**Kick-off: right-hand wheel drive for the 600 kg transport robot**

The vehicle team needs a wheel drive unit: a servo drive whose output carries the driven wheel directly. The robot moves 600 kg across factory floors and steers by the speed difference of its two drives. This project covers the right-hand one. We need 2,000 a year, each with its fitting hardware.

**Duty**
- 24 N m at the wheel continuously at 190 rpm, endless, both ways; 63 N m for two seconds from standstill.
- 3 kN radial load, taken at the wheel face.
- 20,000 hours at the continuous rating.
- With power off, hold 12.5 N m at the wheel (laden robot on a 3 % slope).

**Supply and control**
- 48 V DC, 720 W continuous, 30 A for two seconds; separate 24 V for logic; commands over CAN.
- The vehicle has no other place for the drive's electronics.
- The vehicle's safety controller must be able to remove torque through two independent channels.
- A service port that can be reached without opening the unit.

**Environment and room**
- Dust, splashes and constant vibration: IP54.
- At most 7.5 kg.
- Apart from cables: 210 mm behind the chassis face, 145 mm wide, 190 mm high.

**Fixed interfaces**
- Chassis: bore 100 H7 and six M6 threads on a 116 mm circle. The unit bears on the inner face.
- Wheel: its hub meets the unit 58.5 mm outboard of that face. It centres in a 32 H7 recess, 5.5 mm deep, and uses twelve M5 threads on 40 and 44 mm circles and nine M3 on 48 mm, in three equal groups.
- Harness: a two-way plug of 5.7 mm pitch for power, a fourteen-way one of 4.2 mm pitch for signals.

Processes and suppliers are open.

The designer's answer:

## What the wheel asks for

Stations run along the axis from the chassis face, plus toward the wheel.

- Power: 24 N m × 19.9 rad/s = 477 W at the wheel. From 720 W, motor, gear and electronics together must reach 66 %.
- Tilting: 3 kN × 58.5 mm = 175 N m at the flange. The most loaded of the six M6 sees 2 × 175 / (6 × 0.058) = 1.0 kN.
- Room is short behind the chassis, so length decides the layout.

## Fitting it into 210 mm

The starting point is a frameless motor with a 64 × 58 mm stator: 1.75 N m steady, 4.5 N m peak.

| Choice | At the brief's limits | Result |
|---|---|---|
| Direct drive | A 145 mm housing takes a 130 mm stator. Its stack is 58 × (24/1.75) / (130/64)² = 193 mm, which leaves 17 mm of the 210, and its active parts weigh 1.1 × 24/1.75 = 15 kg | out |
| Two planetary stages | Feasible, but the second stage adds length, and two suns, six planets and a ring must be cut | second |
| One cycloidal stage, 20:1 | Two equal discs and bought ring pins, in 23.4 mm between the output's two hubs | chosen |
| Controller behind the motor | Its 66 mm behind the 183 mm to the rear cover make 249 mm | out |
| Controller on top of the motor | 172 mm high in all | chosen |
| Output pins held at one end only | 750 N × 18.3 mm on a 19.5 mm³ section: 700 MPa, and 0.12 mm of bend, four times the rollers' play | out |
| Output pins clamped at both ends | 750 × 5.1 × 18.3² / 23.4² + 1,500 × 23.4 / 16 = 4,530 N mm: 230 MPa | chosen |

The 750 N is the peak on one pin: 31.5 N m per disc / (0.021 m × 8/4). The rear hub has no hold against turning but the pins, so their ends must be clamped. The second term is this twist, from 1,500 N a disc, shared by sixteen pin ends.

## One stage at 20:1

The rotor runs at 3,800 rpm for 190 at the wheel, and the wheel turns against it. At an assumed 80 % efficiency, the motor gives 1.75 × 20 × 0.8 = 28 N m steady and 72 N m peak, against 24 and 63.

Twenty-one pins of 5 × 24 mm stand on a 66 mm circle. Two 10 mm discs with twenty lobes run on 1 mm eccentrics, half a turn apart, so that their radial forces cancel and only a couple is left. Each disc rides on a needle bearing, which carries an estimated 860 N at the rating. The couple puts 860 × 13.2 / 36.4 = 310 N on each 6002 input bearing. That gives about 27,000 and 24,000 hours.

Eight hollow 6 mm pins with rollers take the discs' slow turn to the output. They bottom in 4 mm sockets in both hubs, so their 31.4 mm length sets the 23.4 mm gap.

## Carrying 3 kN at the wheel face

Two taper roller bearings 32910 stand back to back, one on either side of the discs. Their pressure centres lie about 51.6 mm apart, so the front one takes 3 × 62 / 51.6 = 3.6 kN. With C = 36 kN it lasts over 100,000 hours at 190 rpm. A shim picked in 0.02 mm steps sets the preload.

Both cups and all ring pins sit in one pin ring, so the mesh is centred within one piece. The front cup stands 5 mm out of it and centres the front ring.

## Joining motor and gear without fighting

The gear and the motor each have their own bearings, so their axes will differ slightly. The rotor's 9 mm stub therefore bears only in the far end of the hollow eccentric shaft. Were it 9 mm thick throughout, an offset of 0.1 mm would bend it with an estimated 180 N, most of which the front input bearing would have to carry too. With some 150 N that stand still while the couple's 310 N turn, its load would average at least √(310² + 150²) = 344 N, which leaves 24,000 × (310 / 344)³ = 17,500 hours at most.

Between its root and its seat, the stub is therefore necked to 6.5 mm, with rounded ends. The neck lies 11 to 41 mm from the middle of the seat and adds (41³ − 11³) / (3 × 206,000) × (1/88 − 1/322) = 0.0009 mm/N to the plain stub's 0.1 / 180 = 0.00056. The same offset then takes 0.1 / 0.00146 = 68 N, some 60 of them on the front input bearing. Averaged by the cube over a turn, that bearing's load is 310 + 0.75 × 60² / 310 = 319 N, which gives 24,000 × (310 / 319)³ = 22,000 hours. At the 4.5 N m peak, the neck sees 83 MPa in torsion and 103 MPa in bending, together √(103² + 3 × 83²) = 177 MPa, where C45 yields at about 300. The bending reverses at every turn, so fatigue counts too: with a factor of 1.3 for the rounded ends it is 134 MPa, against some 250 that C45 endures. At the peak, the neck twists by 0.6°, which is 0.03° at the wheel.

Four M5 screws hold the motor from behind. Its square section has notched corners, which leave room for their heads and a key.

A spring-applied 2.5 N m brake sits between rotor and rear bearing: 2.5 × 20 = 50 N m at the wheel. The encoder gives one period a turn, so the rotor's angle is known at power-up.

## Heat, boards and cables

The power board hangs under the shell's roof. A 1 mm pad, squeezed to 0.8 mm, links the board's upper face, behind the transistors, to a 40 × 46 mm land under the roof's fins. The control board hangs 15 mm below it.

Two pigtails leave through M16 glands, with an M8 service socket between and above them. Phase, brake, thermistor and encoder leads rise through bushed slots and lie in loops, long enough to plug in with the shell swung up on its edge. No cable crosses the turning joint.

One safety channel blocks the gate signals and the brake's low switch. The other cuts the gate drivers' supply and the brake's high switch. Neither passes through the processor.

## Keeping dust out and grease in

Lip seals close the output and the motor's shaft, and O-rings the spigots and the barrel. The ring screws' holes lead past the barrel's O-ring, so each head has a bonded seal. Foam gaskets are squeezed from 1.5 to 1.0 mm against metal stops.

## Pieces and how they are made

| Pieces | Material | Process and what it asks |
|---|---|---|
| Flange housing | aluminium 6061-T6 | turned; ring bore and motor pilot in one chucking |
| Pin ring, output disc | 42CrMo4 | turned, reamed; bearing seats ground in one holding |
| Front ring, carrier ring, rotor shaft | C45 | turned, then ground |
| Output pins, rollers | 100Cr6 | turned from bar, hardened, ground |
| Eccentric shaft | 100Cr6 | turned, then ground; only the cams hardened, so the keyway stays tough |
| Lobed discs | wear steel 450 HB | milled in one set-up, no hardening to distort them |
| Motor housing | aluminium 6063-T6 | extruded, so one section throughout; bored |
| Shields, rear cover, controller base and shell | aluminium A380 | die-cast with draft; 0.5 mm stock on machined faces |
| Service cover | aluminium 5052-H32 | laser-cut |
| Gaskets; bushes; thermal pad | foam; NBR; silicone | die-cut from sheet |
| Boards | FR4 | etched, placed, reflowed |

Bearings, seals, ring pins, screws, plugs, brake, encoder and the motor's active parts are bought. The kit includes six M6 × 30 screws for the chassis.

## Order of assembly and service

1. Build the gear on the output disc, lying on its face. The carrier's eight screws close it to a cartridge that can be run by hand.
2. Slide it into the flange housing, add the front ring and tighten twelve M4 × 60. Grease it, then press in seal and plug.
3. Shrink the stator into the hot housing and fit the front shield. Slide the lifted brake onto its key with the shaft in the open, add the rear shield, and put this group in from behind.
4. Bolt the motor on, then the controller base. Plug in the leads and close the shell.

The shell comes off with four screws. The encoder is reached under the rear cover.

## Check against the brief

| Target | Verdict |
|---|---|
| 24 N m at 190 rpm from 720 W | to be tested: the motor's torque suffices, but with the gear at 80 %, motor and electronics together must reach 83 %. Up to 720 − 477 = 243 W become heat; whether housing, fins and chassis can shed it steadily has to be worked out |
| 63 N m for two seconds | 72 N m by calculation; 30 A should sustain the peak to about 130 rpm; to be tested |
| 3 kN at the wheel face | met: 3.6 kN on a bearing with C = 36 kN |
| 20,000 hours | to be tested: by calculation the shortest-lived bearing reaches 24,000 with motor and gear in line, and 22,000 with an offset of 0.1 mm; discs and grease are open, and the life of both must be calculated before release |
| Hold 12.5 N m | met, 50 N m |
| Two torque-off channels | planned, but the model's boards carry only connectors yet: both circuits must be drawn; to be tested |
| CAN, 24 V logic, service port | 24 V leads and service socket provided, and the signal plug has ways left for CAN, but the circuits behind all three must still be drawn; to be tested |
| IP54 | to be tested |
| Constant vibration | to be tested; the unit's screws have thread lock, the shell's four a long stretch instead |
| 7.5 kg | met: nominal 5.87 kg, though the pieces add up to an estimated 6.6 kg; weigh the first unit |
| 210 / 145 / 190 mm | met: 185 / 128 / 172 mm |
| Chassis, wheel and harness interfaces | met: 99.96 mm barrel in 100 H7, six holes on 116 mm; wheel face at 58.5 mm, recess 32 H7 × 5.5 mm, twelve M5 on 40 and 44 mm, nine M3 on 48 mm; plugs of 2 × 5.7 and 14 × 4.2 mm pitch |
| 2,000 a year | processes chosen for it; not costed |

Trade-offs, some of them still open:

- The discs are softer than hardened, ground ones. Their flanks bear an estimated 0.85 GPa at the rating and 1.2 at the peak, so wear is the first thing to test. If they fall short of 20,000 hours, they must be made of bearing steel, hardened and ground after all.
- The brake is for holding. It has to stop a moving vehicle only if the 24 V supply fails. I accept that only with a brake whose maker rates it for emergency stops from 3,800 rpm under this drive's share of the 600 kg; it must be chosen, and a stop tried with the 24 V cut, before release. The brake in the model is specified for holding only.
- The output has no encoder, so the controller does not see the gear's play.
- Walls are thin in places: 1.0 mm between pin sockets and bearing seat, 1.15 mm outside the barrel's O-ring groove. The stress that the clamped pins put on their sockets at 63 N m is yet to be worked out, before release.

design.py (build123d, millimetres) builds the pieces and their assembly, and ends with product, the parts list, where each made piece names the folder of its shop programs. Its other words: bodies: what moves as one, the first standing still; joins: how the copies of a body hold; joints: a tree, each at 0 in the pose drawn; couples: gears, screws, belts and cables; cables: drawn only; order: each copy with the way it comes from, and how far; show: about six seconds of the product at work; beside: lies by the product; planet: wheels on a carrier; part_of: the larger machine; yearly: how many are made in a year; spec: the ratings, loads, sizes and flows of such a product; drives: what moves each axis; tools: tool points with their payload; tolerances: datums, sizes and fits that matter, by piece. Part 1 of 3:

FILE: design.py
"""Right-hand wheel drive of a 600 kg mobile platform: servo motor, brake, cycloidal reducer and controller, with its fitting kit."""

import math
from functools import cache
from itertools import permutations

from build123d import *


# Names that end in _AT are stations along the axis: 0 is the flange's front face, plus is toward the wheel.
# Names that end in _UP are heights above the axis. Round pieces have the axis as their z, and "up" as their y.

# General
EDGE = 0.5  # lead-in chamfers
PILOT_PLAY = 0.04  # comes off each spigot's diameter
PRESS, SEAT_GRIP = 0.02, 0.01  # interference of pins, bushes and roller bearings; of ball bearings
PITCH = {3: 0.5, 4: 0.7, 5: 0.8, 6: 1.0}
CLEAR = {3: 3.4, 4: 4.5, 5: 5.5, 6: 6.6}
HEAD = {3: 5.5, 4: 7, 5: 8.5, 6: 10}
SOCKET = {3: 2.5, 4: 3, 5: 4, 6: 5}
COUNTERBORE = 7.5  # for M4 heads
HOLE_EDGE = 0.3  # countersink of the holes in the chassis and wheel faces
GASKET_T, GASKET_GAP = 1.5, 1.0  # closed-cell foam as cut, and as squeezed to its metal stops
SHIM_D, SHIM_GRIP = {3: 6, 4: 8}, 0.2  # the stops are DIN 988 rings, held in the gaskets' holes
CAST_STOCK, CAST_R = 0.5, 0.8  # left on the die castings' machined faces; their inside corners

# Flange housing
FLANGE_D, FLANGE_T = 128, 12
CHASSIS_PCD, CHASSIS_HOLES = 116, 6  # chassis face: six M6
BARREL_D, CONE_AT, BARREL_END_AT, BARREL_END_D = 100 - PILOT_PLAY, 35, 48, 93  # the barrel centres in the chassis' bore of 100 H7
RING_D = 90  # the reducer's rings, and the barrel's bore
FLOOR_AT, POCKET_D, POCKET_AT = 1.5, 73, -6
MOTOR_SPIGOT_D, MOTOR_SPIGOT_H = 60, 4
MOTOR_PCD, MOTOR_THREAD = 85, 10.3
BARREL_CORD, BARREL_GROOVE_D, BARREL_GROOVE_W, BARREL_GROOVE_AT = 1.5, 92.3, 2, 43

# Rings
RING_PCD, RING_SCREWS, RING_SCREW_TURN, RING_SCREW_L = 82, 12, 23, 60
DOWEL_D, DOWEL_L, DOWEL_HOLE_D, RING_DOWEL_TURN = 4, 20, 4.1, 98  # it lines up the screw holes, and is pressed in flush with the flange's back
RING_FACE_AT, RING_CHAMFER, NOTCH_AT, NOTCH_W = 57, 1, 50, 7.6
BONDED_SEAL_T = 1  # under each ring screw's head, since the holes lead past the barrel's O-ring
RING_JOINT_AT, PIN_RING_BORE, LIGHTENING_D, LIGHTENING_PCD = 41.5, 65.2, 6, 81
SEAL_STOP_D, SEAL_STOP_T = 62, 1  # the output seal is pressed against this lip

# Main bearings: two 32910 back to back, one either side of the discs
MAIN_D, MAIN_OD, MAIN_W, MAIN_AT = 50, 72, 15, 34.5  # the station is that of the front cup's back
CUP_W, CUP_BORE, CUP_ANGLE, CONE_RIBS = 12, 62.8, 12.8, (56.5, 61)
PRELOAD_SHIM = (50.1, 62, 0.5)  # picked in steps of 0.02, for 0.02 to 0.04 of preload

# Cycloidal stage
LOBES, ECCENTRICITY = 20, 1
RING_PINS, RING_PIN_PCD, RING_PIN_D, RING_PIN_L, RING_PIN_PLAY = LOBES + 1, 66, 5, 24, 0.03
FLANK_PLAY, FLANK_BREAKS = 0.03, (1, 2.5, 5)  # degrees from a root at which the flank's arcs meet
DISC_T, DISC_PLAY, HUB_PROUD = 10, 0.1, 0.5  # the discs run between the two hubs, which stand proud of the main bearings
TIMING_D, TIMING_PCD = 3, 48
NEEDLE_D, NEEDLE_OD, NEEDLE_W = 20, 28, 13  # RNA4902 on a cam ground to h5, pressed in to the middle of its disc; the two rings' faces keep the discs apart
NEEDLE_ROLLER, NEEDLE_L, NEEDLES, NEEDLE_RIB_D, NEEDLE_RIB_W = 2.5, 8, 20, 21, 2
NEEDLE_SEAT_D = NEEDLE_OD - 0.03  # with js6 this is 28 R6, which a turning load asks for between thin webs
OUTPUT_PINS, OUTPUT_PIN_PCD, OUTPUT_PIN_D, OUTPUT_PIN_BORE = 8, 42, 6, 3.2
PIN_SOCKET, PIN_LEAD = 4, (0.25, 0.8)  # the pins bottom in sockets of this depth, and so space the hubs; their taper's depth and length
DISC_HOLE_D, ROLLER_PLAY = 10, 0.03
ROLLER_D, ROLLER_BORE = DISC_HOLE_D - 2 * ECCENTRICITY - ROLLER_PLAY, OUTPUT_PIN_D + ROLLER_PLAY
CARRIER_D, CARRIER_FLANGE_T = 56, 2
CARRIER_SCREW_L, CARRIER_SINK_D, CARRIER_THREAD, CARRIER_SCREW_IN = 40, 6, 6, 5  # an M3 runs through each pin
INPUT_BEARING, INPUT_INSET, INPUT_SHOULDER_D = (15, 32, 9), 2, 28  # 6002 with C3 play, so far inside each hub
CAM_LEAD = (0.2, 1)  # the needles run up a ground taper: depth and length
ECCENTRIC_NECK_D, ECCENTRIC_FLOAT, WAIST_W = 17, 0.2, 2  # the grinding wheel runs out in the waist between the cams

# Output disc: the wheel face
OUTPUT_D, OUTPUT_FACE_AT, RECESS_D, RECESS_DEPTH = 55, 58.5, 32, 5.5  # the wheel centres in the recess, 32 H7
RECESS_RELIEF_D, RECESS_RELIEF_W = 32.8, 2
OUTPUT_SEAL_OD, OUTPUT_SEAL_W = 65, 6
PLUG_D, PLUG_W, PLUG_GRIP, PLUG_DISH, PLUG_DIMPLE = 19, 6, 0.09, (11, 0.3), 1.2
PLUG_STOP_D, PLUG_STOP_T = 16, 1
WHEEL_GROUPS, WHEEL_TURN = 3, 115.5
WHEEL_M5 = ((20, -15), (20, 15), (22, 48.5), (22, 71.5))  # radius and angle within a group
WHEEL_M3 = ((24, -30), (24, 0), (24, 30))
WHEEL_M5_THREAD, WHEEL_M3_THREAD = 8, 6

# Motor
MOTOR_HALF, MOTOR_FLAT, MOTOR_WEB, MOTOR_EDGE_R = 38, 24, 29.5, 1  # half the square, half a flat, where the notch's web starts
HOUSING_FRONT_AT, HOUSING_REAR_AT, MOTOR_REAR_AT = -19, -150, -179
HOUSING_BORE = 62
TIE_PCD, TIE_TURNS, TIE_L, TIE_THREAD = 74, (30, 150, 210, 330), 16, 11.2
LEAD_SLOT_AT, LEAD_SLOT, LEAD_WINDOW = -109, (14, 24), (8, 16)  # the plugs pass the slots
ENCODER_SLOT_AT, ENCODER_SLOT = -164.5, (10, 16)
ENCODER_CABLE_D, BUSH_T, BUSH_GRIP, BUSH_SLIT = 3.2, 6, 0.5, 0.6
SHIELD_SPIGOT_H, SHIELD_DRAFT, INNER_DRAFT, HUB_D = 4, 0.9, 2.5, 40
SHIELD_CORD, SHIELD_GROOVE_H, SHIELD_GROOVE_W, SHIELD_GROOVE_IN = 1.5, 1.15, 2, 0.8  # the O-ring on each shield's spigot
FRONT_PLATE_D, FRONT_HUB_H, FRONT_POCKET_D, FRONT_POCKET_H = 98, 11, 57, 4.5
COUNTERSINK_D = 9.4  # ISO 10642, M4
FRONT_BEARING, FRONT_SEAT_AT = (15, 32, 9), -18  # 6002, floating
WAVE_OD, WAVE_ID, WAVE_T, WAVE_H = 31.6, 26.4, 0.4, 1.6
INPUT_SEAL_OD, INPUT_SEAL_W, INPUT_SEAL_AT = 26, 7, -17  # it is pressed in from the motor's side, against a lip
SEAL_LIP_D, SEAL_LIP_T, SEAL_BOSS_D, SPIGOT_CORE_D = 22, 1.5, 33, 52
REAR_BEARING, REAR_BEARING_AT = (12, 32, 10), -161  # 6201, fixed
REAR_POCKET_D, REAR_COLUMNS, REAR_FLOOR, REAR_SINK_FLOOR = 67, (14, 10), 3, 6
COVER_T, COVER_INSET, COVER_RELIEF_D, COVER_RECESS_D, COVER_RECESS_H, COVER_DRAFT = 3.4, 2, 9, 54, 1.2, 3
COVER_SCREW, COVER_SCREW_L, COVER_THREAD, COVER_CORE_D = (17.5, 31.2), 10, 6.5, 7

# Stator, rotor and shaft
STATOR_OD, STATOR_BORE, STATOR_L, STATOR_AT, SLOTS = 64, 37, 58, -95, 12
STATOR_SEAT_D = STATOR_OD - 0.09  # a shrink fit, of which 0.04 is left at 70 K of warming
YOKE_ID, TOOTH_W, SHOE_OD, SLOT_MOUTH = 56, 5, 40, 2
COIL_IN, COIL_OUT, COIL_SIDE, COIL_END = 21, 27.3, 2.7, 6
COIL_BOARD_OD, COIL_BOARD_ID, COIL_BOARD_T = 58, 42, 1.6
POLES, MAGNET_OD, MAGNET_GAP, CORE_OD, WRAP_T, BOND = 10, 35, 1.2, 29, 0.3, 0.04
ROTOR_SEAT_D, ROTOR_COLLAR_D, ROTOR_COLLAR_W = 18, 22, 3
STUB_D, STUB_PLAY, STUB_END_AT, STUB_ROOT_AT, SEAL_NOSE_D, SEAL_NOSE_L = 9, 0.05, 44, -8.3, 13, 2.2
STUB_RELIEF_D, STUB_RELIEF_AT = 10, 25  # the stub is a quill: only its far end bears in the eccentric shaft
STUB_NECK_D, STUB_NECK_AT, STUB_NECK_R = 6.5, (-7, 24), 2  # it bends in this neck, where 0.1 of offset takes 68 N; without the neck it would take 180
STUB_KEY, STUB_KEY_AT = (3, 16, 1.8, 1.4), 34  # DIN 6885: width, length, depth in the shaft, depth in the hub
BRAKE_SEAT_D, BRAKE_SHOULDER_AT = 15, -128
BRAKE_KEY, BRAKE_KEY_AT = (5, 12, 3, 2.3), -137
ENCODER_SEAT_D, ENCODER_SHOULDER_AT, SHAFT_END_AT, SHAFT_THREAD = 8, -163, -169, 8
ENCODER_FLAT, ENCODER_FLAT_L = 0.5, 5  # it keeps the encoder's angle to the magnets

# Brake and encoder
BRAKE_OD, BRAKE_L, BRAKE_PCD, BRAKE_TURNS, BRAKE_SCREW_L = 56, 29, 48, (30, 150, 270), 35
BRAKE_FLANGE, BRAKE_DISC, BRAKE_PLATE, BRAKE_GAP, BRAKE_SLEEVE, BRAKE_HUB_D, BRAKE_HUB_L = 3, 4, 3, 0.15, 5.5, 24, 12
BRAKE_PILOT_H, BRAKE_HUB_PLAY = 2.5, 0.03  # the pilot centres in the rear bearing's bore
ENCODER_AT, ENCODER_D, ENCODER_H, ENCODER_PILOT_D, ENCODER_PILOT_H = -164, 36, 12, 27, 1.5
ENCODER_EARS, ENCODER_EAR_D, ENCODER_EAR_T, ENCODER_SCREW_L, ENCODER_THREAD = 44, 8, 4, 10, 7
ENCODER_HUB_D, ENCODER_HUB_L, CODE_DISC_D, ENCODER_CORE_D = 12, 9, 28, 6

# Controller
BOX_AT, BOX_L, BOX_W, BOX_R, BOX_DRAFT = -123.5, 106, 78, 4, 2
BASE_UP, SEAM_UP, SHELL_H = 42, 54, 44
SIDE_WALL, END_WALL, ROOF, BASE_FLOOR, ROOM_R, ROOM_DRAFT = 3, 5.5, 3, 3, 2, 1.5
FINS, FIN_PITCH, FIN_H, FIN_ROOT, FIN_TIP, FIN_FRONT_R, FIN_REAR_R = 12, 5.5, 10, 3, 2, 9, 3
OUTER_FIN_H, OUTER_FIN_L = 7.5, 78
LID_SCREW, LID_SCREW_L, COLUMN_D, COLUMN_HOLE = (45, 32.5), 55, 9, (5.4, 4.3)  # the cored hole at its ends and middle
COLUMN_CORE, GASKET_COLUMN_D = (7, 3.5), 10.6  # the recess under each of the base's columns; the gasket is wider there
PEDESTAL, PEDESTAL_X, PEDESTAL_R = (81, 46), -11, 4
PEDESTAL_SCREWS_AT, PEDESTAL_SCREW_Y, PEDESTAL_BOSS_D, PEDESTAL_BOSS_H, PEDESTAL_THREAD = (-140, -100), 17, 9, 2, 8.1
LID_STOP_R = 2.7  # the shell stands on the base's corners; the gasket passes inside them and their screws
LIP_T, LIP_H, LIP_PLAY, LIP_L = 2, 3, 0.3, (70, 46)
GLAND_Y, GLAND_UP, GLAND_M, GLAND_PITCH, GLAND_AF, GLAND_H, GLAND_TL, GLAND_SPOT_D = 20, 68, 16, 1.5, 22, 26, 8, 23
GLAND_SEAT_X = 52  # from the box's middle
SERVICE_UP, SERVICE_M, SERVICE_PITCH, SERVICE_H, SERVICE_TAIL, SERVICE_SPOT_D, SERVICE_SEAT_X = 82, 10, 0.75, 13, 8, 14, 51.6
SERVICE_INSERT_TAIL, SERVICE_SEAL_T = 6, 0.8
HATCH, HATCH_T, HATCH_UP, HATCH_SEAT_X, HATCH_LEDGE_UP = (74, 37), 4, 76.5, -51.1, 57
HATCH_WINDOW, HATCH_SCREW, HATCH_SCREW_L = (34, 20), (23, 13.5), 10
LAND, LAND_X, POST_H, POST_D, POST_THREAD = (40, 46), -11, 5, 7, 5.2
PAD_T, PAD_GAP = 1.0, 0.8  # the thermal pad as cut, and as squeezed
POSTS = [(x, side * 29) for x in (17, -28.5) for side in (1, -1)]

# Boards and their connectors: the parts face down, so that a board's y is the box's -y
BOARD_T, BOARD_HOLE, BOARD_SCREW_L = 1.6, 3.2, 6
POWER_BOARD, POWER_BOARD_CORNER, CONTROL_BOARD, BOARD_R = (89, 66), (39, 26.5), (65, 66), 1.5
SUPPLY_SOCKET, PHASE_SOCKET, BULLET_PITCH, BULLET_W, BULLET_H, BULLET_PLUG_H = (37.5, -9), (-39, -12), 7.2, 8.2, 16, 24  # XT60 and its three-pole kin
BULLET_HOLE, BULLET_TAIL = 4.5, 3
STACK_SOCKET, STACK_ROW, STACK_PITCH, STACK_BAR_H, STACK_SOCKET_H = (-6, 28.5), 8, 2, 2, 4.3
ENCODER_SOCKET, BRAKE_SOCKET, SERVICE_SOCKET, WAFER_PITCH, WAFER_W, WAFER_H, WAFER_PLUG_H = (-28, 0), (8, -14), (28, -3), 2, 4.5, 6, 8
SIGNAL_SOCKET, SIGNAL_SIZE, SIGNAL_PLUG_H = (24.6, 17), (5.6, 18, 6.5), 9

# Standoffs
STANDOFF_M = 3  # both threads, major diameter
STANDOFF_PITCH = 0.5  # thread pitch
STANDOFF_L = 15  # length of the hexagon, the height that it gives
STANDOFF_STUD = 6  # stud length
STANDOFF_AF = 5.5  # width across flats
STANDOFF_DEPTH = 6  # female thread depth

# Circlips of the rear bearing, DIN 472 and DIN 471
BORE_CLIP_T = 1.2  # ring thickness
BORE_CLIP_LUG = 5.4  # height of the lugs, across the ring
BORE_CLIP_B = 3.2  # ring's width opposite the gap
BORE_CLIP_HOLE = 2.5  # plier holes
BORE_CLIP_GROOVE = 33.7  # groove diameter
BORE_CLIP_GAP = 6.6  # gap between the lugs, fitted
BORE_CLIP_SLOT = 1.3
SHAFT_CLIP_T = 1  # ring thickness
SHAFT_CLIP_LUG = 3.3  # height of the lugs, across the ring
SHAFT_CLIP_B = 1.8  # ring's width opposite the gap
SHAFT_CLIP_HOLE = 1.7  # plier holes
SHAFT_CLIP_WIDE = 3.4  # width of a lug, along the ring
SHAFT_CLIP_GROOVE = 11.5  # groove diameter
SHAFT_CLIP_GAP = 3.3  # gap between the lugs, fitted
SHAFT_CLIP_SLOT = 1.1

# Pigtails
SIGNAL_CABLE_D, SUPPLY_CABLE_D, SLEEVE_WALL = 10, 7, 0.5
SUPPLY_CORE_D, PHASE_CORE_D, SIGNAL_CORE_D = 2.8, 2.4, 1.2  # 2.5, 1.5 and 0.25 mm2
SIGNAL_WAYS, SUPPLY_WAYS = (7, 2, 4.2), (2, 1, 5.7)  # columns, rows and pitch of Molex Mini-Fit Jr. and Mega-Fit plug housings
PIGTAIL_PLUG_L, PIGTAIL_PLUG_TAIL = 24, 11
SIGNAL_PLUG_LIES, SUPPLY_PLUG_LIES = (209, 33, 15, 24), (218, 11, 0, 15)  # x, y, heading, dip

KIT_ORING, KIT_CORD = 50, 1.5
ORINGS_LIE = [(-196, -102), (-205, -167), (-140, -106), (-145, -169)]
LONG_SCREWS_LIE = [(-111, -136, -119), (-108, -152, -112), (-97, -147, -109), (-86, -144, -113), (-80, -156, -106), (-70, -159, -99)]
THIN_SCREWS_LIE = [(-53, -159, -78), (-44, -157, -69)]
SHORT_SCREWS_LIE = [(-37, -150, -61), (-29, -143, -56), (-15, -163, -80), (-7, -155, -69), (5, -156, -56), (11, -147, -44), (17, -138, -31), (15, -126, -18)]
FLANGE_BOLTS_LIE = [(18, -113, -125), (30, -120, -66)]
CONICAL_WASHERS_LIE = [(1, -212), (10, -191), (14, -205), (28, -210), (37, -198), (29, -171)]
LARGE_WASHERS_LIE = [(36, -225), (61, -216)]
LOCK_WASHERS_LIE = [(45, -158), (51, -149), (54, -164), (62, -151), (73, -153), (54, -184), (60, -175), (71, -175)]
TIES_LIE = [(92, -8, 95), (98, -21, 95), (107, -25, 94), (105, 17, 100)]
TIE_W, TIE_T, TIE_STRAP, TIE_TIP, TIE_BEND, TIE_HEAD = 2.5, 1, 183, 20, -25, (4.6, 3.6)

# Worked out from the sizes above
GEAR_GAP = DISC_T + NEEDLE_W + 4 * DISC_PLAY
OUTPUT_AT = MAIN_AT - HUB_PROUD
CARRIER_FACE_AT = OUTPUT_AT - GEAR_GAP
REAR_MAIN_AT = CARRIER_FACE_AT - HUB_PROUD
PRELOAD_SHIM_AT = REAR_MAIN_AT - MAIN_W - PRELOAD_SHIM[2]
CARRIER_AT = PRELOAD_SHIM_AT - CARRIER_FLANGE_T
CARRIER_SCREW_AT = OUTPUT_AT + PIN_SOCKET + CARRIER_SCREW_IN - CARRIER_SCREW_L
DISC_AT = (OUTPUT_AT - DISC_PLAY - DISC_T, CARRIER_FACE_AT + DISC_PLAY)  # front and rear disc
OUTPUT_PIN_L, ROLLER_L = GEAR_GAP + 2 * PIN_SOCKET, GEAR_GAP - 2 * DISC_PLAY
INPUT_FRONT_AT, INPUT_REAR_AT = OUTPUT_AT + INPUT_INSET, CARRIER_FACE_AT - INPUT_INSET - INPUT_BEARING[2]
FRONT_PLATE_T = -FLANGE_T - HOUSING_FRONT_AT
REAR_SHIELD_L = HOUSING_REAR_AT - MOTOR_REAR_AT
FRONT_BEARING_AT = FRONT_SEAT_AT - WAVE_H - FRONT_BEARING[2]
BRAKE_AT = HOUSING_REAR_AT + SHIELD_SPIGOT_H
PEDESTAL_UP = MOTOR_HALF + GASKET_GAP
BASE_H = SEAM_UP - BASE_UP
POST_Z = SHELL_H - ROOF - POST_H
POWER_BOARD_UP = SEAM_UP + POST_Z
CONTROL_BOARD_UP = POWER_BOARD_UP - BOARD_T - STANDOFF_L
UP, DOWN = (Align.CENTER, Align.CENTER, Align.MIN), (Align.CENTER, Align.CENTER, Align.MAX)


def slope(angle):
    return math.tan(math.radians(angle))


def polar(radius, angle):
    return radius * math.cos(math.radians(angle)), radius * math.sin(math.radians(angle))


def circle_of(pcd, turns):
    return [polar(pcd / 2, turn) for turn in turns]


def evenly(count, first=0):
    return [first + 360 * k / count for k in range(count)]


def four(x, y):
    return [(x, y), (-x, y), (-x, -y), (x, -y)]


CHASSIS_SPOTS = circle_of(CHASSIS_PCD, evenly(CHASSIS_HOLES))
RING_SPOTS = circle_of(RING_PCD, evenly(RING_SCREWS, RING_SCREW_TURN))
RING_DOWEL_SPOT = polar(RING_PCD / 2, RING_DOWEL_TURN)
RING_PIN_SPOTS = circle_of(RING_PIN_PCD, evenly(RING_PINS))
OUTPUT_PIN_SPOTS = circle_of(OUTPUT_PIN_PCD, evenly(OUTPUT_PINS))
LIGHTENING_SPOTS = circle_of(LIGHTENING_PCD, evenly(RING_SCREWS, RING_DOWEL_TURN)[1:])
TIMING_SPOT = polar(TIMING_PCD / 2, 180 / OUTPUT_PINS)
WHEEL_M5_SPOTS, WHEEL_M3_SPOTS = ([polar(r, group + a) for group in evenly(WHEEL_GROUPS, WHEEL_TURN) for r, a in holes] for holes in (WHEEL_M5, WHEEL_M3))
MOTOR_SPOTS = circle_of(MOTOR_PCD, evenly(4, 45))
TIE_SPOTS = circle_of(TIE_PCD, TIE_TURNS)
BRAKE_SPOTS = circle_of(BRAKE_PCD, BRAKE_TURNS)
ENCODER_SPOTS = circle_of(ENCODER_EARS, evenly(2))
PEDESTAL_SPOTS = [(at - BOX_AT, side * PEDESTAL_SCREW_Y) for at in PEDESTAL_SCREWS_AT for side in (1, -1)]
PEDESTAL_WINDOWS = [(LEAD_SLOT_AT - BOX_AT, LEAD_SLOT), (ENCODER_SLOT_AT - BOX_AT, ENCODER_SLOT)]
SLOT_R = 3.2  # corners of the cable slots and the service window


# ---------------------------------------------------------------- features that many pieces share

def half_section(*contours):
    """The half section of a round piece, from contours of (diameter, z) that all run the same way."""
    points = contours[0] + (contours[1][::-1] if len(contours) > 1 else [(0, contours[0][-1][1]), (0, contours[0][0][1])])
    with BuildSketch(Plane.XZ) as sketch:
        with BuildLine():
            Polyline(*[(d / 2, z) for d, z in points], close=True)
        make_face()
    return sketch.sketch


def outside(d, low, high, first=EDGE, last=EDGE):
    """An outer diameter from low to high, with a chamfer at either end."""
    return [*([(d - 2 * first, low)] if first else []), (d, low + first), (d, high - last), *([(d - 2 * last, high)] if last else [])]


def inside(d, low, high, first=EDGE, last=EDGE):
    """A bore from low to high, with a chamfer at either end."""
    return [*([(d + 2 * first, low)] if first else []), (d, low + first), (d, high - last), *([(d + 2 * last, high)] if last else [])]


def sink(d, depth):
    """A flat-bottomed hole, downward from each location."""
    Cylinder(d / 2, depth, align=DOWN, mode=Mode.SUBTRACT)


def countersink(d):
    """A 90 degree cone, downward from each location."""
    Cone(0, d / 2, d / 2, align=DOWN, mode=Mode.SUBTRACT)


def drilled_depth(m, thread):
    return round(thread + 1.5 * PITCH[m] + 0.1, 1)


def tapped(m, thread):
    """A blind tapped hole, downward from each location."""
    sink(m, thread)
    sink(m - PITCH[m], drilled_depth(m, thread))


def cored_room(mouth, depth, angle):
    """A cast room from the sketch of its mouth, with draft and a rounded floor edge."""
    with BuildPart() as core:
        extrude(mouth, amount=depth)
        draft(core.faces().sort_by(Axis.Z)[1:-1], Plane(mouth.face().center(), z_dir=(0, 0, depth)), angle)
        fillet(core.edges().group_by(Axis.Z)[-1 if depth > 0 else 0], CAST_R)
    return core.part


def round_roots(part, *levels):
    """Rounds the inside corners of a casting where bosses and walls stand on the floors at these heights."""
    def hollow(edge):
        return all(part.is_inside(edge @ 0.5 + face.normal_at(edge @ 0.5) * 0.1 - other.normal_at(edge @ 0.5) * 0.1)
                   for face, other in permutations([face for face in part.faces() if edge in face.edges()], 2))
    fillet([edge for z in levels for edge in part.edges().filter_by_position(Axis.Z, z - 0.001, z + 0.001) if hollow(edge)], CAST_R)


def from_above(spots, z):
    return Locations(*[(x, y, z) for x, y in spots])


def from_below(spots, z):
    return Locations(*[Location((x, y, z), (180, 0, 0)) for x, y in spots])


# ---------------------------------------------------------------- reducer

FLANGE_OUTSIDE = outside(FLANGE_D, -FLANGE_T, 0) + [(BARREL_D, 0), (BARREL_D, CONE_AT), (BARREL_END_D, BARREL_END_AT)]
FLANGE_INSIDE = inside(MOTOR_SPIGOT_D, -FLANGE_T, POCKET_AT) + inside(POCKET_D, POCKET_AT, FLOOR_AT, first=0) + inside(RING_D, FLOOR_AT, BARREL_END_AT, first=0)


def make_flange_housing():
    with BuildPart() as housing:
        revolve(half_section(FLANGE_OUTSIDE, FLANGE_INSIDE), axis=Axis.Z)
        with Locations((0, 0, BARREL_GROOVE_AT + BARREL_GROOVE_W)):
            sink(BARREL_GROOVE_D, BARREL_GROOVE_W)  # O-ring groove
        with from_above(CHASSIS_SPOTS, 0):
            sink(CLEAR[6], FLANGE_T)
            countersink(CLEAR[6] + 2 * HOLE_EDGE)
        with from_above(RING_SPOTS, FLOOR_AT):
            sink(4, FLOOR_AT + FLANGE_T)  # tapped from behind, where the barrel is not in the way
        with from_above([RING_DOWEL_SPOT], FLOOR_AT):
            sink(DOWEL_D - PRESS, FLOOR_AT + FLANGE_T)
        with from_below(MOTOR_SPOTS, -FLANGE_T):
            tapped(5, MOTOR_THREAD)
    return housing.part


PIN_RING_W, CUP_SEAT_D, CUP_SEATS = RING_JOINT_AT - FLOOR_AT, MAIN_OD - PRESS, (REAR_MAIN_AT - FLOOR_AT, MAIN_AT - FLOOR_AT)
PIN_RING_OUTSIDE = outside(RING_D - PILOT_PLAY, 0, PIN_RING_W)
PIN_RING_INSIDE = inside(CUP_SEAT_D, 0, CUP_SEATS[0], last=0) + inside(PIN_RING_BORE, *CUP_SEATS, 0, 0) + inside(CUP_SEAT_D, CUP_SEATS[1], PIN_RING_W, first=0)


def make_pin_ring():
    """It carries the pins and both main bearings, so that the mesh is centred within one piece."""
    with BuildPart() as ring:
        revolve(half_section(PIN_RING_OUTSIDE, PIN_RING_INSIDE), axis=Axis.Z)
        with from_above(RING_PIN_SPOTS, CUP_SEATS[1]):  # reamed in heat-treated steel, where a groove grinder would finish them hard
            sink(RING_PIN_D + RING_PIN_PLAY, CUP_SEATS[1] - CUP_SEATS[0])  # over half round, and closed at the ends by the bearings' cups
        for spots, d in ((RING_SPOTS, CLEAR[4]), ([RING_DOWEL_SPOT], DOWEL_HOLE_D), (LIGHTENING_SPOTS, LIGHTENING_D)):
            with from_above(spots, PIN_RING_W):
                sink(d, PIN_RING_W)
    return ring.part


FRONT_RING_H, CUP_PILOT_D = RING_FACE_AT - RING_JOINT_AT, MAIN_OD + PRESS
SEAL_STOP = (FRONT_RING_H - OUTPUT_SEAL_W - SEAL_STOP_T, FRONT_RING_H - OUTPUT_SEAL_W)
FRONT_RING_OUTSIDE = outside(RING_D - 2 * PILOT_PLAY, 0, FRONT_RING_H, RING_CHAMFER, RING_CHAMFER)  # the front cup centres it, not the barrel
FRONT_RING_INSIDE = inside(CUP_PILOT_D, 0, SEAL_STOP[0], last=0) + inside(SEAL_STOP_D, *SEAL_STOP, 0, 0) + inside(OUTPUT_SEAL_OD, SEAL_STOP[1], FRONT_RING_H, first=0)


def make_front_ring():
    with BuildPart() as ring:
        revolve(half_section(FRONT_RING_OUTSIDE, FRONT_RING_INSIDE), axis=Axis.Z)
        with from_above(RING_SPOTS, FRONT_RING_H):
            sink(CLEAR[4], FRONT_RING_H)
        with BuildSketch(Plane.XY.offset(FRONT_RING_H)):  # the screw heads' notches open to the rim
            with PolarLocations(RING_PCD / 2 + NOTCH_W / 2, RING_SCREWS, RING_SCREW_TURN):
                SlotCenterToCenter(NOTCH_W, NOTCH_W)
        extrude(amount=NOTCH_AT - RING_FACE_AT, mode=Mode.SUBTRACT)
    return ring.part


# The cones turn under a standing load, and the input bearings' outer rings stand under a turning one: these have the tight fits.
CONE_SEAT_D, INPUT_SEAT_D, INPUT_SEAT = MAIN_D + PRESS, INPUT_BEARING[1] - SEAT_GRIP, INPUT_INSET + INPUT_BEARING[2]
OUTPUT_H, OUTPUT_SHOULDER = OUTPUT_FACE_AT - OUTPUT_AT, HUB_PROUD + MAIN_W
RECESS_Z = OUTPUT_H - RECESS_DEPTH
PLUG_STOP = (RECESS_Z - PLUG_W - PLUG_STOP_T, RECESS_Z - PLUG_W)
OUTPUT_OUTSIDE = outside(CONE_SEAT_D, 0, OUTPUT_SHOULDER, last=0) + outside(OUTPUT_D, OUTPUT_SHOULDER, OUTPUT_H, first=0)
OUTPUT_INSIDE = (inside(INPUT_SEAT_D, 0, INPUT_SEAT, last=0) + inside(INPUT_SHOULDER_D, INPUT_SEAT, PLUG_STOP[0], 0, 0) + inside(PLUG_STOP_D, *PLUG_STOP, 0, 0)
                 + inside(PLUG_D, PLUG_STOP[1], RECESS_Z, first=0) + inside(RECESS_D, RECESS_Z, OUTPUT_H, first=0))


def make_output_disc():
    with BuildPart() as disc:
        revolve(half_section(OUTPUT_OUTSIDE, OUTPUT_INSIDE), axis=Axis.Z)
        with Locations((0, 0, RECESS_Z + RECESS_RELIEF_W)):
            sink(RECESS_RELIEF_D, RECESS_RELIEF_W)
        for spots, m, thread in ((WHEEL_M5_SPOTS, 5, WHEEL_M5_THREAD), (WHEEL_M3_SPOTS, 3, WHEEL_M3_THREAD)):
            with from_above(spots, OUTPUT_H):
                tapped(m, thread)
                countersink(m + 2 * HOLE_EDGE)
        with from_below(OUTPUT_PIN_SPOTS, 0):
            sink(OUTPUT_PIN_D - PRESS, PIN_SOCKET)
        with from_below(OUTPUT_PIN_SPOTS, PIN_SOCKET):
            tapped(3, CARRIER_THREAD)
    return disc.part


CARRIER_H, CARRIER_SINK = CARRIER_FACE_AT - CARRIER_AT, CARRIER_SCREW_AT - CARRIER_AT
CARRIER_OUTSIDE = outside(CARRIER_D, 0, CARRIER_FLANGE_T, last=0) + outside(CONE_SEAT_D, CARRIER_FLANGE_T, CARRIER_H, first=0)
CARRIER_INSIDE = inside(INPUT_SHOULDER_D, 0, CARRIER_H - INPUT_SEAT, last=0) + inside(INPUT_SEAT_D, CARRIER_H - INPUT_SEAT, CARRIER_H, first=0)


def make_carrier_ring():
    """The output's rear hub. It slips onto the pins, and its screws draw it down on their ends."""
    with BuildPart() as ring:
        revolve(half_section(CARRIER_OUTSIDE, CARRIER_INSIDE), axis=Axis.Z)
        with from_above(OUTPUT_PIN_SPOTS, CARRIER_H):
            sink(OUTPUT_PIN_D + PRESS, PIN_SOCKET)
            sink(CLEAR[3], CARRIER_H)
        with from_below(OUTPUT_PIN_SPOTS, 0):
            sink(CARRIER_SINK_D, CARRIER_SINK)
    return ring.part


PIN_TIP_D = OUTPUT_PIN_D - 2 * PIN_LEAD[0]
OUTPUT_PIN_OUTSIDE = [(PIN_TIP_D, 0), (OUTPUT_PIN_D, PIN_LEAD[1]), (OUTPUT_PIN_D, OUTPUT_PIN_L - PIN_LEAD[1]), (PIN_TIP_D, OUTPUT_PIN_L)]


def make_output_pin():
    with BuildPart() as pin:
        revolve(half_section(OUTPUT_PIN_OUTSIDE, inside(OUTPUT_PIN_BORE, 0, OUTPUT_PIN_L, 0, 0)), axis=Axis.Z)
    return pin.part


ROLLER_OUTSIDE = outside(ROLLER_D, 0, ROLLER_L, 0.3, 0.3)


def make_output_roller():
    with BuildPart() as roller:
        revolve(half_section(ROLLER_OUTSIDE, inside(ROLLER_BORE, 0, ROLLER_L, 0, 0)), axis=Axis.Z)
    return roller.part


def flank(angle):
    """A point of the lobed outline: the path of the ring pins' centres, less their radius and the play."""
    centre = Vector(polar(RING_PIN_PCD / 2, angle)) - Vector(polar(ECCENTRICITY, RING_PINS * angle))
    inward = Vector(polar(ECCENTRICITY * RING_PINS, RING_PINS * angle)) - Vector(polar(RING_PIN_PCD / 2, angle))
    return centre + inward.normalized() * (RING_PIN_D / 2 + FLANK_PLAY)


def flank_arcs():
    """Six arcs a lobe follow the cycloid within 0.004: start, middle and end of each."""
    breaks = [root + turn for root in evenly(LOBES) for turn in (*FLANK_BREAKS, *(360 / LOBES - turn for turn in FLANK_BREAKS[::-1]))]
    return [(flank(a), flank((a + b) / 2), flank(b)) for a, b in zip(breaks, breaks[1:] + [breaks[0] + 360])]


DISC_INSIDE = inside(NEEDLE_SEAT_D, 0, DISC_T)


def make_lobed_disc():
    with BuildPart() as disc:
        # The shop has no profile grinder, so the flanks are cut last, in steel that is bought hard. They bear 0.85 GPa at the rated torque and 1.2 at the peak
        with BuildSketch():
            with BuildLine():
                add([Edge.make_three_point_arc(*arc) for arc in flank_arcs()])
            make_face()
            with Locations(*OUTPUT_PIN_SPOTS):
                Circle(DISC_HOLE_D / 2, mode=Mode.SUBTRACT)
            with Locations(TIMING_SPOT):  # the rear disc's mark lies one roller hole on from the front disc's
                Circle(TIMING_D / 2, mode=Mode.SUBTRACT)
        extrude(amount=DISC_T)
        revolve(half_section(DISC_INSIDE), axis=Axis.Z, mode=Mode.SUBTRACT)
    return disc.part


ECCENTRIC_L = INPUT_FRONT_AT + INPUT_BEARING[2] - INPUT_REAR_AT
WAIST_Z, CAM_L = ECCENTRIC_L / 2, DISC_AT[0] - DISC_AT[1] - WAIST_W / 2
CAMS = [(ECCENTRICITY, WAIST_Z, WAIST_Z + CAM_L), (-ECCENTRICITY, WAIST_Z - CAM_L, WAIST_Z)]  # throw, from, to
JOURNAL_D, JOURNAL_L, STUB_RELIEF_Z = INPUT_BEARING[0] - SEAT_GRIP, INPUT_BEARING[2] + ECCENTRIC_FLOAT / 2, STUB_RELIEF_AT - INPUT_REAR_AT
ECCENTRIC_OUTSIDE = (outside(JOURNAL_D, 0, JOURNAL_L, last=0) + outside(ECCENTRIC_NECK_D, JOURNAL_L, ECCENTRIC_L - JOURNAL_L, 0, 0)
                     + outside(JOURNAL_D, ECCENTRIC_L - JOURNAL_L, ECCENTRIC_L, first=0))
ECCENTRIC_INSIDE = inside(STUB_RELIEF_D, 0, STUB_RELIEF_Z, last=0) + inside(STUB_D, STUB_RELIEF_Z + (STUB_RELIEF_D - STUB_D) / 2, ECCENTRIC_L, 0, 0)


def cam_outside(throw, low, high):
    """A cam about its own centre, with a lead-in at the end that faces away from the waist."""
    tip, length = NEEDLE_D - 2 * CAM_LEAD[0], CAM_LEAD[1]
    return [(NEEDLE_D, low), (NEEDLE_D, high - length), (tip, high)] if throw > 0 else [(tip, low), (NEEDLE_D, low + length), (NEEDLE_D, high)]


def make_eccentric_shaft():
    with BuildPart() as shaft:
        revolve(half_section(ECCENTRIC_OUTSIDE), axis=Axis.Z)
        for throw, low, high in CAMS:
            revolve(Pos(throw, 0) * half_section(cam_outside(throw, low, high)), axis=Axis((throw, 0, 0), (0, 0, 1)))
        with BuildSketch(Plane.XZ):  # the waist has a round floor
            with Locations((ECCENTRIC_NECK_D, WAIST_Z)):
                SlotOverall(ECCENTRIC_NECK_D, WAIST_W)
        revolve(axis=Axis.Z, mode=Mode.SUBTRACT)
        revolve(half_section(ECCENTRIC_INSIDE), axis=Axis.Z, mode=Mode.SUBTRACT)
        Box(STUB_KEY[0], STUB_D / 2 + STUB_KEY[3], ECCENTRIC_L, align=(Align.CENTER, Align.MIN, Align.MIN), mode=Mode.SUBTRACT)  # keyway to DIN 6885
    return shaft.part


# ---------------------------------------------------------------- motor

def motor_outline(grow=0):
    """Corners of the motor's section: a square with notched corners."""
    half, flat, web = MOTOR_HALF + grow, MOTOR_FLAT + grow, MOTOR_WEB + grow * slope(22.5)
    quarter = [(half, flat), (web, flat), (flat, web), (flat, half)]
    return quarter + [(-y, x) for x, y in quarter] + [(-x, -y) for x, y in quarter] + [(y, -x) for x, y in quarter]


def motor_section(z, grow=0, radius=MOTOR_EDGE_R):
    with BuildSketch(Plane.XY.offset(z)) as section:
        Polygon(*motor_outline(grow), align=None)
        fillet(section.vertices(), radius)
    return section.sketch


HOUSING_L, STATOR_SHOULDER = HOUSING_FRONT_AT - HOUSING_REAR_AT, STATOR_AT - HOUSING_REAR_AT
HOUSING_INSIDE = inside(HOUSING_BORE, 0, STATOR_SHOULDER, last=0) + inside(STATOR_SEAT_D, STATOR_SHOULDER, HOUSING_L, first=0)
TOP_FLAT = Plane((0, MOTOR_HALF, 0), x_dir=(0, 0, 1), z_dir=(0, 1, 0))  # its x runs along the axis


def make_motor_housing():
    with BuildPart() as housing:
        extrude(motor_section(0), amount=HOUSING_L)
        revolve(half_section(HOUSING_INSIDE), axis=Axis.Z, mode=Mode.SUBTRACT)
        with from_above(TIE_SPOTS, HOUSING_L):
            tapped(4, TIE_THREAD)
        with from_below(TIE_SPOTS, 0):
            tapped(4, TIE_THREAD)
        with BuildSketch(TOP_FLAT):
            with Locations((LEAD_SLOT_AT - HOUSING_REAR_AT, 0)):
                RectangleRounded(*LEAD_SLOT, SLOT_R)
        extrude(amount=-MOTOR_HALF / 2, mode=Mode.SUBTRACT)
        with Locations(*[TOP_FLAT.location * Pos(x + BOX_AT - HOUSING_REAR_AT, y) for x, y in PEDESTAL_SPOTS]):
            tapped(4, PEDESTAL_THREAD)
    return housing.part


def boss(d, low, high, draft, mode=Mode.ADD, spots=((0, 0),)):
    """A cast boss or cored hole of diameter d at low, that narrows toward high."""
    radii = (d / 2, d / 2 - abs(high - low) * slope(draft))
    with from_above(spots, min(low, high)):
        Cone(*(radii if high > low else radii[::-1]), abs(high - low), align=UP, mode=mode)


FRONT_SEAT_Z, FRONT_SPIGOT_Z = FRONT_SEAT_AT - HOUSING_FRONT_AT, FRONT_PLATE_T + MOTOR_SPIGOT_H
SEAL_LIP_Z = INPUT_SEAL_AT + INPUT_SEAL_W - HOUSING_FRONT_AT
SEAL_BOSS_Z = SEAL_LIP_Z + SEAL_LIP_T
FRONT_SHIELD_INSIDE = (inside(FRONT_BEARING[1], -FRONT_HUB_H, FRONT_SEAT_Z, last=0) + inside(INPUT_SEAL_OD, FRONT_SEAT_Z, SEAL_LIP_Z, last=0)
                       + inside(SEAL_LIP_D, SEAL_LIP_Z, SEAL_BOSS_Z, 0, 0))
FRONT_SHIELD_REAR_SPIGOT = outside(STATOR_SEAT_D - PILOT_PLAY, -SHIELD_SPIGOT_H, 0, last=0)
FRONT_SHIELD_FRONT_SPIGOT = outside(MOTOR_SPIGOT_D - PILOT_PLAY, FRONT_PLATE_T, FRONT_SPIGOT_Z, first=0)


def turn_away(contour, low, high):
    """Takes off all that lies outside a contour of (diameter, z), between two heights."""
    far = 4 * MOTOR_HALF
    ends = [*([(0, low), (0, contour[0][1])] if low < contour[0][1] else []), *contour, *([(0, contour[-1][1]), (0, high)] if high > contour[-1][1] else [])]
    revolve(half_section([(far, low), (far, high)], ends), axis=Axis.Z, mode=Mode.SUBTRACT)


def groove(d, low, width):
    """A groove round the outside, down to diameter d."""
    revolve(half_section(outside(d + 6, low, low + width, 0, 0), inside(d, low, low + width, 0, 0)), axis=Axis.Z, mode=Mode.SUBTRACT)


@cache
def front_shield_casting():
    s = CAST_STOCK
    with BuildPart() as casting:
        with BuildSketch(Plane.XY.offset(-s)) as plate:
            Rectangle(2 * MOTOR_HALF, 2 * MOTOR_HALF)
            chamfer(plate.vertices(), (2 * MOTOR_HALF - FRONT_PLATE_D / math.sqrt(2)))
            fillet(plate.vertices(), 2 * MOTOR_EDGE_R)
        extrude(amount=FRONT_PLATE_T + 2 * s, taper=2)
        boss(MOTOR_SPIGOT_D + 3 * s, FRONT_PLATE_T + s, FRONT_SPIGOT_Z + s, INNER_DRAFT)
        boss(SPIGOT_CORE_D, FRONT_SPIGOT_Z + s, FRONT_PLATE_T + s, INNER_DRAFT, Mode.SUBTRACT)
        boss(SEAL_BOSS_D, FRONT_PLATE_T + s, SEAL_BOSS_Z, INNER_DRAFT)
        boss(STATOR_OD + 3 * s, -s, -SHIELD_SPIGOT_H - s, INNER_DRAFT)
        boss(FRONT_POCKET_D, -SHIELD_SPIGOT_H - s, FRONT_POCKET_H, INNER_DRAFT, Mode.SUBTRACT)
        boss(HUB_D + 1, FRONT_POCKET_H, -FRONT_HUB_H, INNER_DRAFT / 2)
        boss(FRONT_BEARING[1] - 2 * s, -FRONT_HUB_H, FRONT_SEAT_Z - s, INNER_DRAFT, Mode.SUBTRACT)
        boss(INPUT_SEAL_OD - 2 * s, FRONT_SEAT_Z - s, SEAL_LIP_Z - s, INNER_DRAFT, Mode.SUBTRACT)
        boss(SEAL_LIP_D - 2 * s, SEAL_LIP_Z - s, SEAL_BOSS_Z, INNER_DRAFT, Mode.SUBTRACT)
        round_roots(casting.part, -s, FRONT_SEAT_Z - s, FRONT_POCKET_H, FRONT_PLATE_T + s, SEAL_LIP_Z - s)
    return casting.part


def make_front_shield():
    with BuildPart() as shield:
        add(front_shield_casting())
        turn_away(FRONT_SHIELD_FRONT_SPIGOT, FRONT_PLATE_T, FRONT_SPIGOT_Z + 1)
        turn_away([(HUB_D + 2, -SHIELD_SPIGOT_H - 1), (HUB_D + 2, -SHIELD_SPIGOT_H), *FRONT_SHIELD_REAR_SPIGOT], -SHIELD_SPIGOT_H - 1, 0)
        groove(STATOR_SEAT_D - 2 * SHIELD_GROOVE_H, -SHIELD_GROOVE_IN - SHIELD_GROOVE_W, SHIELD_GROOVE_W)
        groove(MOTOR_SPIGOT_D - 2 * SHIELD_GROOVE_H, FRONT_PLATE_T + SHIELD_GROOVE_IN, SHIELD_GROOVE_W)
        revolve(half_section(FRONT_SHIELD_INSIDE), axis=Axis.Z, mode=Mode.SUBTRACT)
        with from_above(MOTOR_SPOTS, FRONT_PLATE_T):
            sink(CLEAR[5], FRONT_PLATE_T)
        with from_above(TIE_SPOTS, FRONT_PLATE_T):
            sink(CLEAR[4], FRONT_PLATE_T)
            countersink(COUNTERSINK_D)
    return shield.part


REAR_SEAT_Z, REAR_HUB_Z = REAR_BEARING_AT - HOUSING_REAR_AT, ENCODER_AT - HOUSING_REAR_AT
REAR_SHIELD_INSIDE = inside(ENCODER_PILOT_D, REAR_HUB_Z, REAR_SEAT_Z, 0, 0) + inside(REAR_BEARING[1], REAR_SEAT_Z, SHIELD_SPIGOT_H, first=0)
REAR_SHIELD_SPIGOT = outside(HOUSING_BORE - PILOT_PLAY, 0, SHIELD_SPIGOT_H, first=0)


def encoder_room(z):
    """A round room with a column at each screw."""
    with BuildSketch(Plane.XY.offset(z)) as room:
        Circle(REAR_POCKET_D / 2)
        for spots, d in zip((TIE_SPOTS, four(*COVER_SCREW)), REAR_COLUMNS):
            with Locations(*spots):
                Circle(d / 2, mode=Mode.SUBTRACT)
        fillet([v for v in room.vertices() if abs(v.Y) > 1], ROOM_R)
    return room.sketch


@cache
def rear_shield_casting():
    s, back = CAST_STOCK, -REAR_SHIELD_L - CAST_STOCK
    with BuildPart() as casting:
        grow = (REAR_SHIELD_L + s) * slope(SHIELD_DRAFT)
        extrude(motor_section(s, grow, MOTOR_EDGE_R + grow), amount=back - s, taper=SHIELD_DRAFT)
        with BuildSketch(Plane.XY.offset(s)):  # stock on the top flat
            with Locations((0, MOTOR_HALF)):
                Rectangle(2 * (MOTOR_FLAT - 2), 2 * (grow + s))
        extrude(amount=back - s, taper=SHIELD_DRAFT)
        boss(HOUSING_BORE + 3 * s, s, SHIELD_SPIGOT_H + s, INNER_DRAFT)
        add(cored_room(encoder_room(back), -REAR_FLOOR - back, BOX_DRAFT), mode=Mode.SUBTRACT)
        boss(HUB_D + 1, -REAR_FLOOR, REAR_HUB_Z - s, INNER_DRAFT)
        with BuildSketch(Plane.XY.offset(-REAR_FLOOR)):  # the encoder's two bosses
            SlotCenterToCenter(ENCODER_EARS, ENCODER_EAR_D + 1)
        extrude(amount=REAR_HUB_Z - s + REAR_FLOOR, taper=INNER_DRAFT)
        round_roots(casting.part, s, -REAR_FLOOR)
        boss(COVER_CORE_D, s, COVER_THREAD - REAR_SHIELD_L, BOX_DRAFT, Mode.SUBTRACT, four(*COVER_SCREW))  # the corners are cored out
        boss(ENCODER_CORE_D, SHIELD_SPIGOT_H + s, -REAR_FLOOR, 2 * INNER_DRAFT, Mode.SUBTRACT, ENCODER_SPOTS)
        boss(REAR_BEARING[1] - 2 * s, SHIELD_SPIGOT_H + s, REAR_SEAT_Z + s, INNER_DRAFT, Mode.SUBTRACT)
        boss(ENCODER_PILOT_D - 2 * s, REAR_SEAT_Z + s, REAR_HUB_Z - s, INNER_DRAFT, Mode.SUBTRACT)
        round_roots(casting.part, REAR_SEAT_Z + s, -REAR_FLOOR)
        boss(COUNTERBORE - s, back, -REAR_SINK_FLOOR - s, INNER_DRAFT / 2, Mode.SUBTRACT, TIE_SPOTS)
    return casting.part

def make_rear_shield():
    with BuildPart() as shield:
        add(rear_shield_casting())
        turn_away(REAR_SHIELD_SPIGOT, 0, SHIELD_SPIGOT_H + 1)
        groove(HOUSING_BORE - 2 * SHIELD_GROOVE_H, SHIELD_GROOVE_IN, SHIELD_GROOVE_W)
        split(bisect_by=Plane.XY.offset(-REAR_SHIELD_L), keep=Keep.TOP)
        split(bisect_by=TOP_FLAT, keep=Keep.BOTTOM)  # flush with the housing, under the pedestal
        with Locations((0, 0, REAR_HUB_Z)):
            sink(ENCODER_EARS + ENCODER_EAR_D + 2, 1)
        revolve(half_section(REAR_SHIELD_INSIDE), axis=Axis.Z, mode=Mode.SUBTRACT)
        with Locations((0, 0, REAR_SEAT_Z + REAR_BEARING[2] + BORE_CLIP_SLOT)):
            sink(BORE_CLIP_GROOVE, BORE_CLIP_SLOT)
        with from_below(TIE_SPOTS, -REAR_SHIELD_L):
            sink(COUNTERBORE, REAR_SHIELD_L - REAR_SINK_FLOOR)
            sink(CLEAR[4], REAR_SHIELD_L)
        with from_below(four(*COVER_SCREW), -REAR_SHIELD_L):
            sink(3, COVER_THREAD)
        with from_below(ENCODER_SPOTS, REAR_HUB_Z):
            tapped(3, ENCODER_THREAD)
        with from_above(BRAKE_SPOTS, SHIELD_SPIGOT_H):
            sink(3, SHIELD_SPIGOT_H + REAR_FLOOR)
        with BuildSketch(TOP_FLAT):
            with Locations((ENCODER_SLOT_AT - HOUSING_REAR_AT, 0)):
                RectangleRounded(*ENCODER_SLOT, SLOT_R)
        extrude(amount=-MOTOR_HALF / 3, mode=Mode.SUBTRACT)
    return shield.part


def cover_outline():
    """The motor's section, a little smaller and relieved round the tie screws."""
    (half, _), (web, flat) = motor_outline(-COVER_INSET)[:2]
    x, y = (v - COVER_RELIEF_D / 2 for v in TIE_SPOTS[0])
    quarter = [(half, y), (x, y), (x, web + flat - x), (flat, web), (flat, half)]
    side = [(a, -b) for a, b in quarter[::-1]] + quarter
    with BuildSketch() as outline:
        Polygon(*side, *[(-a, -b) for a, b in side], align=None)
        fillet(outline.vertices().sort_by_distance((0, 0, 0))[4:], MOTOR_EDGE_R)
        fillet(outline.vertices().sort_by_distance((0, 0, 0))[:4], COVER_RELIEF_D / 2)
    return outline.sketch


def make_rear_cover():
    with BuildPart() as cover:
        extrude(cover_outline(), amount=-COVER_T, taper=COVER_DRAFT)
        boss(COVER_RECESS_D, 0, -COVER_RECESS_H, 30, Mode.SUBTRACT)
        boss(CLEAR[3] + 0.4, 0, -COVER_T, COVER_DRAFT, Mode.SUBTRACT, four(*COVER_SCREW))
    return cover.part


def make_cover_gasket():
    with BuildPart() as gasket:
        extrude(cover_outline(), amount=GASKET_T)
        with Locations((0, 0, GASKET_T)):
            sink(COVER_RECESS_D + 2, GASKET_T)
        with from_above(four(*COVER_SCREW), GASKET_T):
            sink(SHIM_D[3] - SHIM_GRIP, GASKET_T)
    return gasket.part


def slit_bush(slot, window, window_r):
    """It is opened at its slit and laid round leads that have their plugs on; its slot then presses the slit shut."""
    with BuildPart() as bush:
        with BuildSketch() as flat:
            RectangleRounded(*(size + BUSH_GRIP for size in slot), SLOT_R)
            RectangleRounded(*window, window_r, mode=Mode.SUBTRACT)
            Rectangle(slot[0], BUSH_SLIT, align=(Align.MIN, Align.CENTER), mode=Mode.SUBTRACT)
            fillet(flat.vertices().filter_by_position(Axis.Y, -BUSH_SLIT, BUSH_SLIT), BUSH_SLIT / 2)
        extrude(amount=BUSH_T)
    return bush.part


def make_cable_bush():
    """One fills the rear shield's slot and one the base's."""
    return slit_bush(ENCODER_SLOT, (ENCODER_CABLE_D, ENCODER_CABLE_D), 0.8)


def make_lead_bush():
    """One lines the housing's slot and one the base's."""
    return slit_bush(LEAD_SLOT, LEAD_WINDOW, 1)


def shaft_z(at):
    return at - SHAFT_END_AT


SHAFT_OUTSIDE = (outside(ENCODER_SEAT_D, 0, shaft_z(ENCODER_SHOULDER_AT), last=0)
                 + outside(REAR_BEARING[0] + SEAT_GRIP, shaft_z(ENCODER_SHOULDER_AT), shaft_z(REAR_BEARING_AT + REAR_BEARING[2]), 0.2, 0)
                 + outside(BRAKE_SEAT_D, shaft_z(REAR_BEARING_AT + REAR_BEARING[2]), shaft_z(BRAKE_SHOULDER_AT), 0.3, 0)
                 + outside(ROTOR_SEAT_D, shaft_z(BRAKE_SHOULDER_AT), shaft_z(STATOR_AT - ROTOR_COLLAR_W), last=0)
                 + outside(ROTOR_COLLAR_D, shaft_z(STATOR_AT - ROTOR_COLLAR_W), shaft_z(STATOR_AT), last=0)
                 + outside(ROTOR_SEAT_D - BOND, shaft_z(STATOR_AT), shaft_z(FRONT_BEARING_AT), first=0)
                 + outside(FRONT_BEARING[0] + SEAT_GRIP, shaft_z(FRONT_BEARING_AT), shaft_z(STUB_ROOT_AT - SEAL_NOSE_L), 0, 0) + [(SEAL_NOSE_D, shaft_z(STUB_ROOT_AT))]
                 + outside(STUB_D - STUB_PLAY, shaft_z(STUB_ROOT_AT), shaft_z(STUB_END_AT), first=0))
KEYWAYS = [(STUB_KEY, STUB_KEY_AT, STUB_D), (BRAKE_KEY, BRAKE_KEY_AT, BRAKE_SEAT_D)]


def make_rotor_shaft():
    with BuildPart() as shaft:
        revolve(half_section(SHAFT_OUTSIDE), axis=Axis.Z)
        groove(SHAFT_CLIP_GROOVE, shaft_z(REAR_BEARING_AT) - SHAFT_CLIP_SLOT, SHAFT_CLIP_SLOT)
        with BuildSketch(Plane.XZ):  # the stub's neck has rounded ends, since it bends at every turn
            with Locations((STUB_NECK_D / 2 + STUB_D / 2, shaft_z(sum(STUB_NECK_AT) / 2))):
                RectangleRounded(STUB_D, STUB_NECK_AT[1] - STUB_NECK_AT[0], STUB_NECK_R)
        revolve(axis=Axis.Z, mode=Mode.SUBTRACT)
        for (width, length, depth, _), at, d in KEYWAYS:
            with BuildSketch(Plane((0, d / 2 - depth, shaft_z(at)), x_dir=(0, 0, 1), z_dir=(0, 1, 0))):
                SlotOverall(length, width)
            extrude(amount=width, mode=Mode.SUBTRACT)
        with Locations((0, ENCODER_SEAT_D / 2 - ENCODER_FLAT, 0)):
            Box(ENCODER_SEAT_D, ENCODER_FLAT, ENCODER_FLAT_L, align=(Align.CENTER, Align.MIN, Align.MIN), mode=Mode.SUBTRACT)
        with from_below([(0, 0)], 0):
            tapped(3, SHAFT_THREAD)
    return shaft.part


# ---------------------------------------------------------------- controller

def room_outline(z, column=COLUMN_D):
    """The room inside base and shell at their seam, with a screw column in each corner."""
    with BuildSketch(Plane.XY.offset(z)) as room:
        Rectangle(BOX_L - 2 * END_WALL, BOX_W - 2 * SIDE_WALL)
        with Locations(*four(LID_SCREW[0] + column / 2, LID_SCREW[1] + column / 2)):
            RectangleRounded(2 * column, 2 * column, column / 2, mode=Mode.SUBTRACT)
        fillet([v for v in room.vertices() if abs(v.X) > BOX_L / 2 - END_WALL - 0.1 or abs(v.Y) > BOX_W / 2 - SIDE_WALL - 0.1], ROOM_R)
    return room.sketch
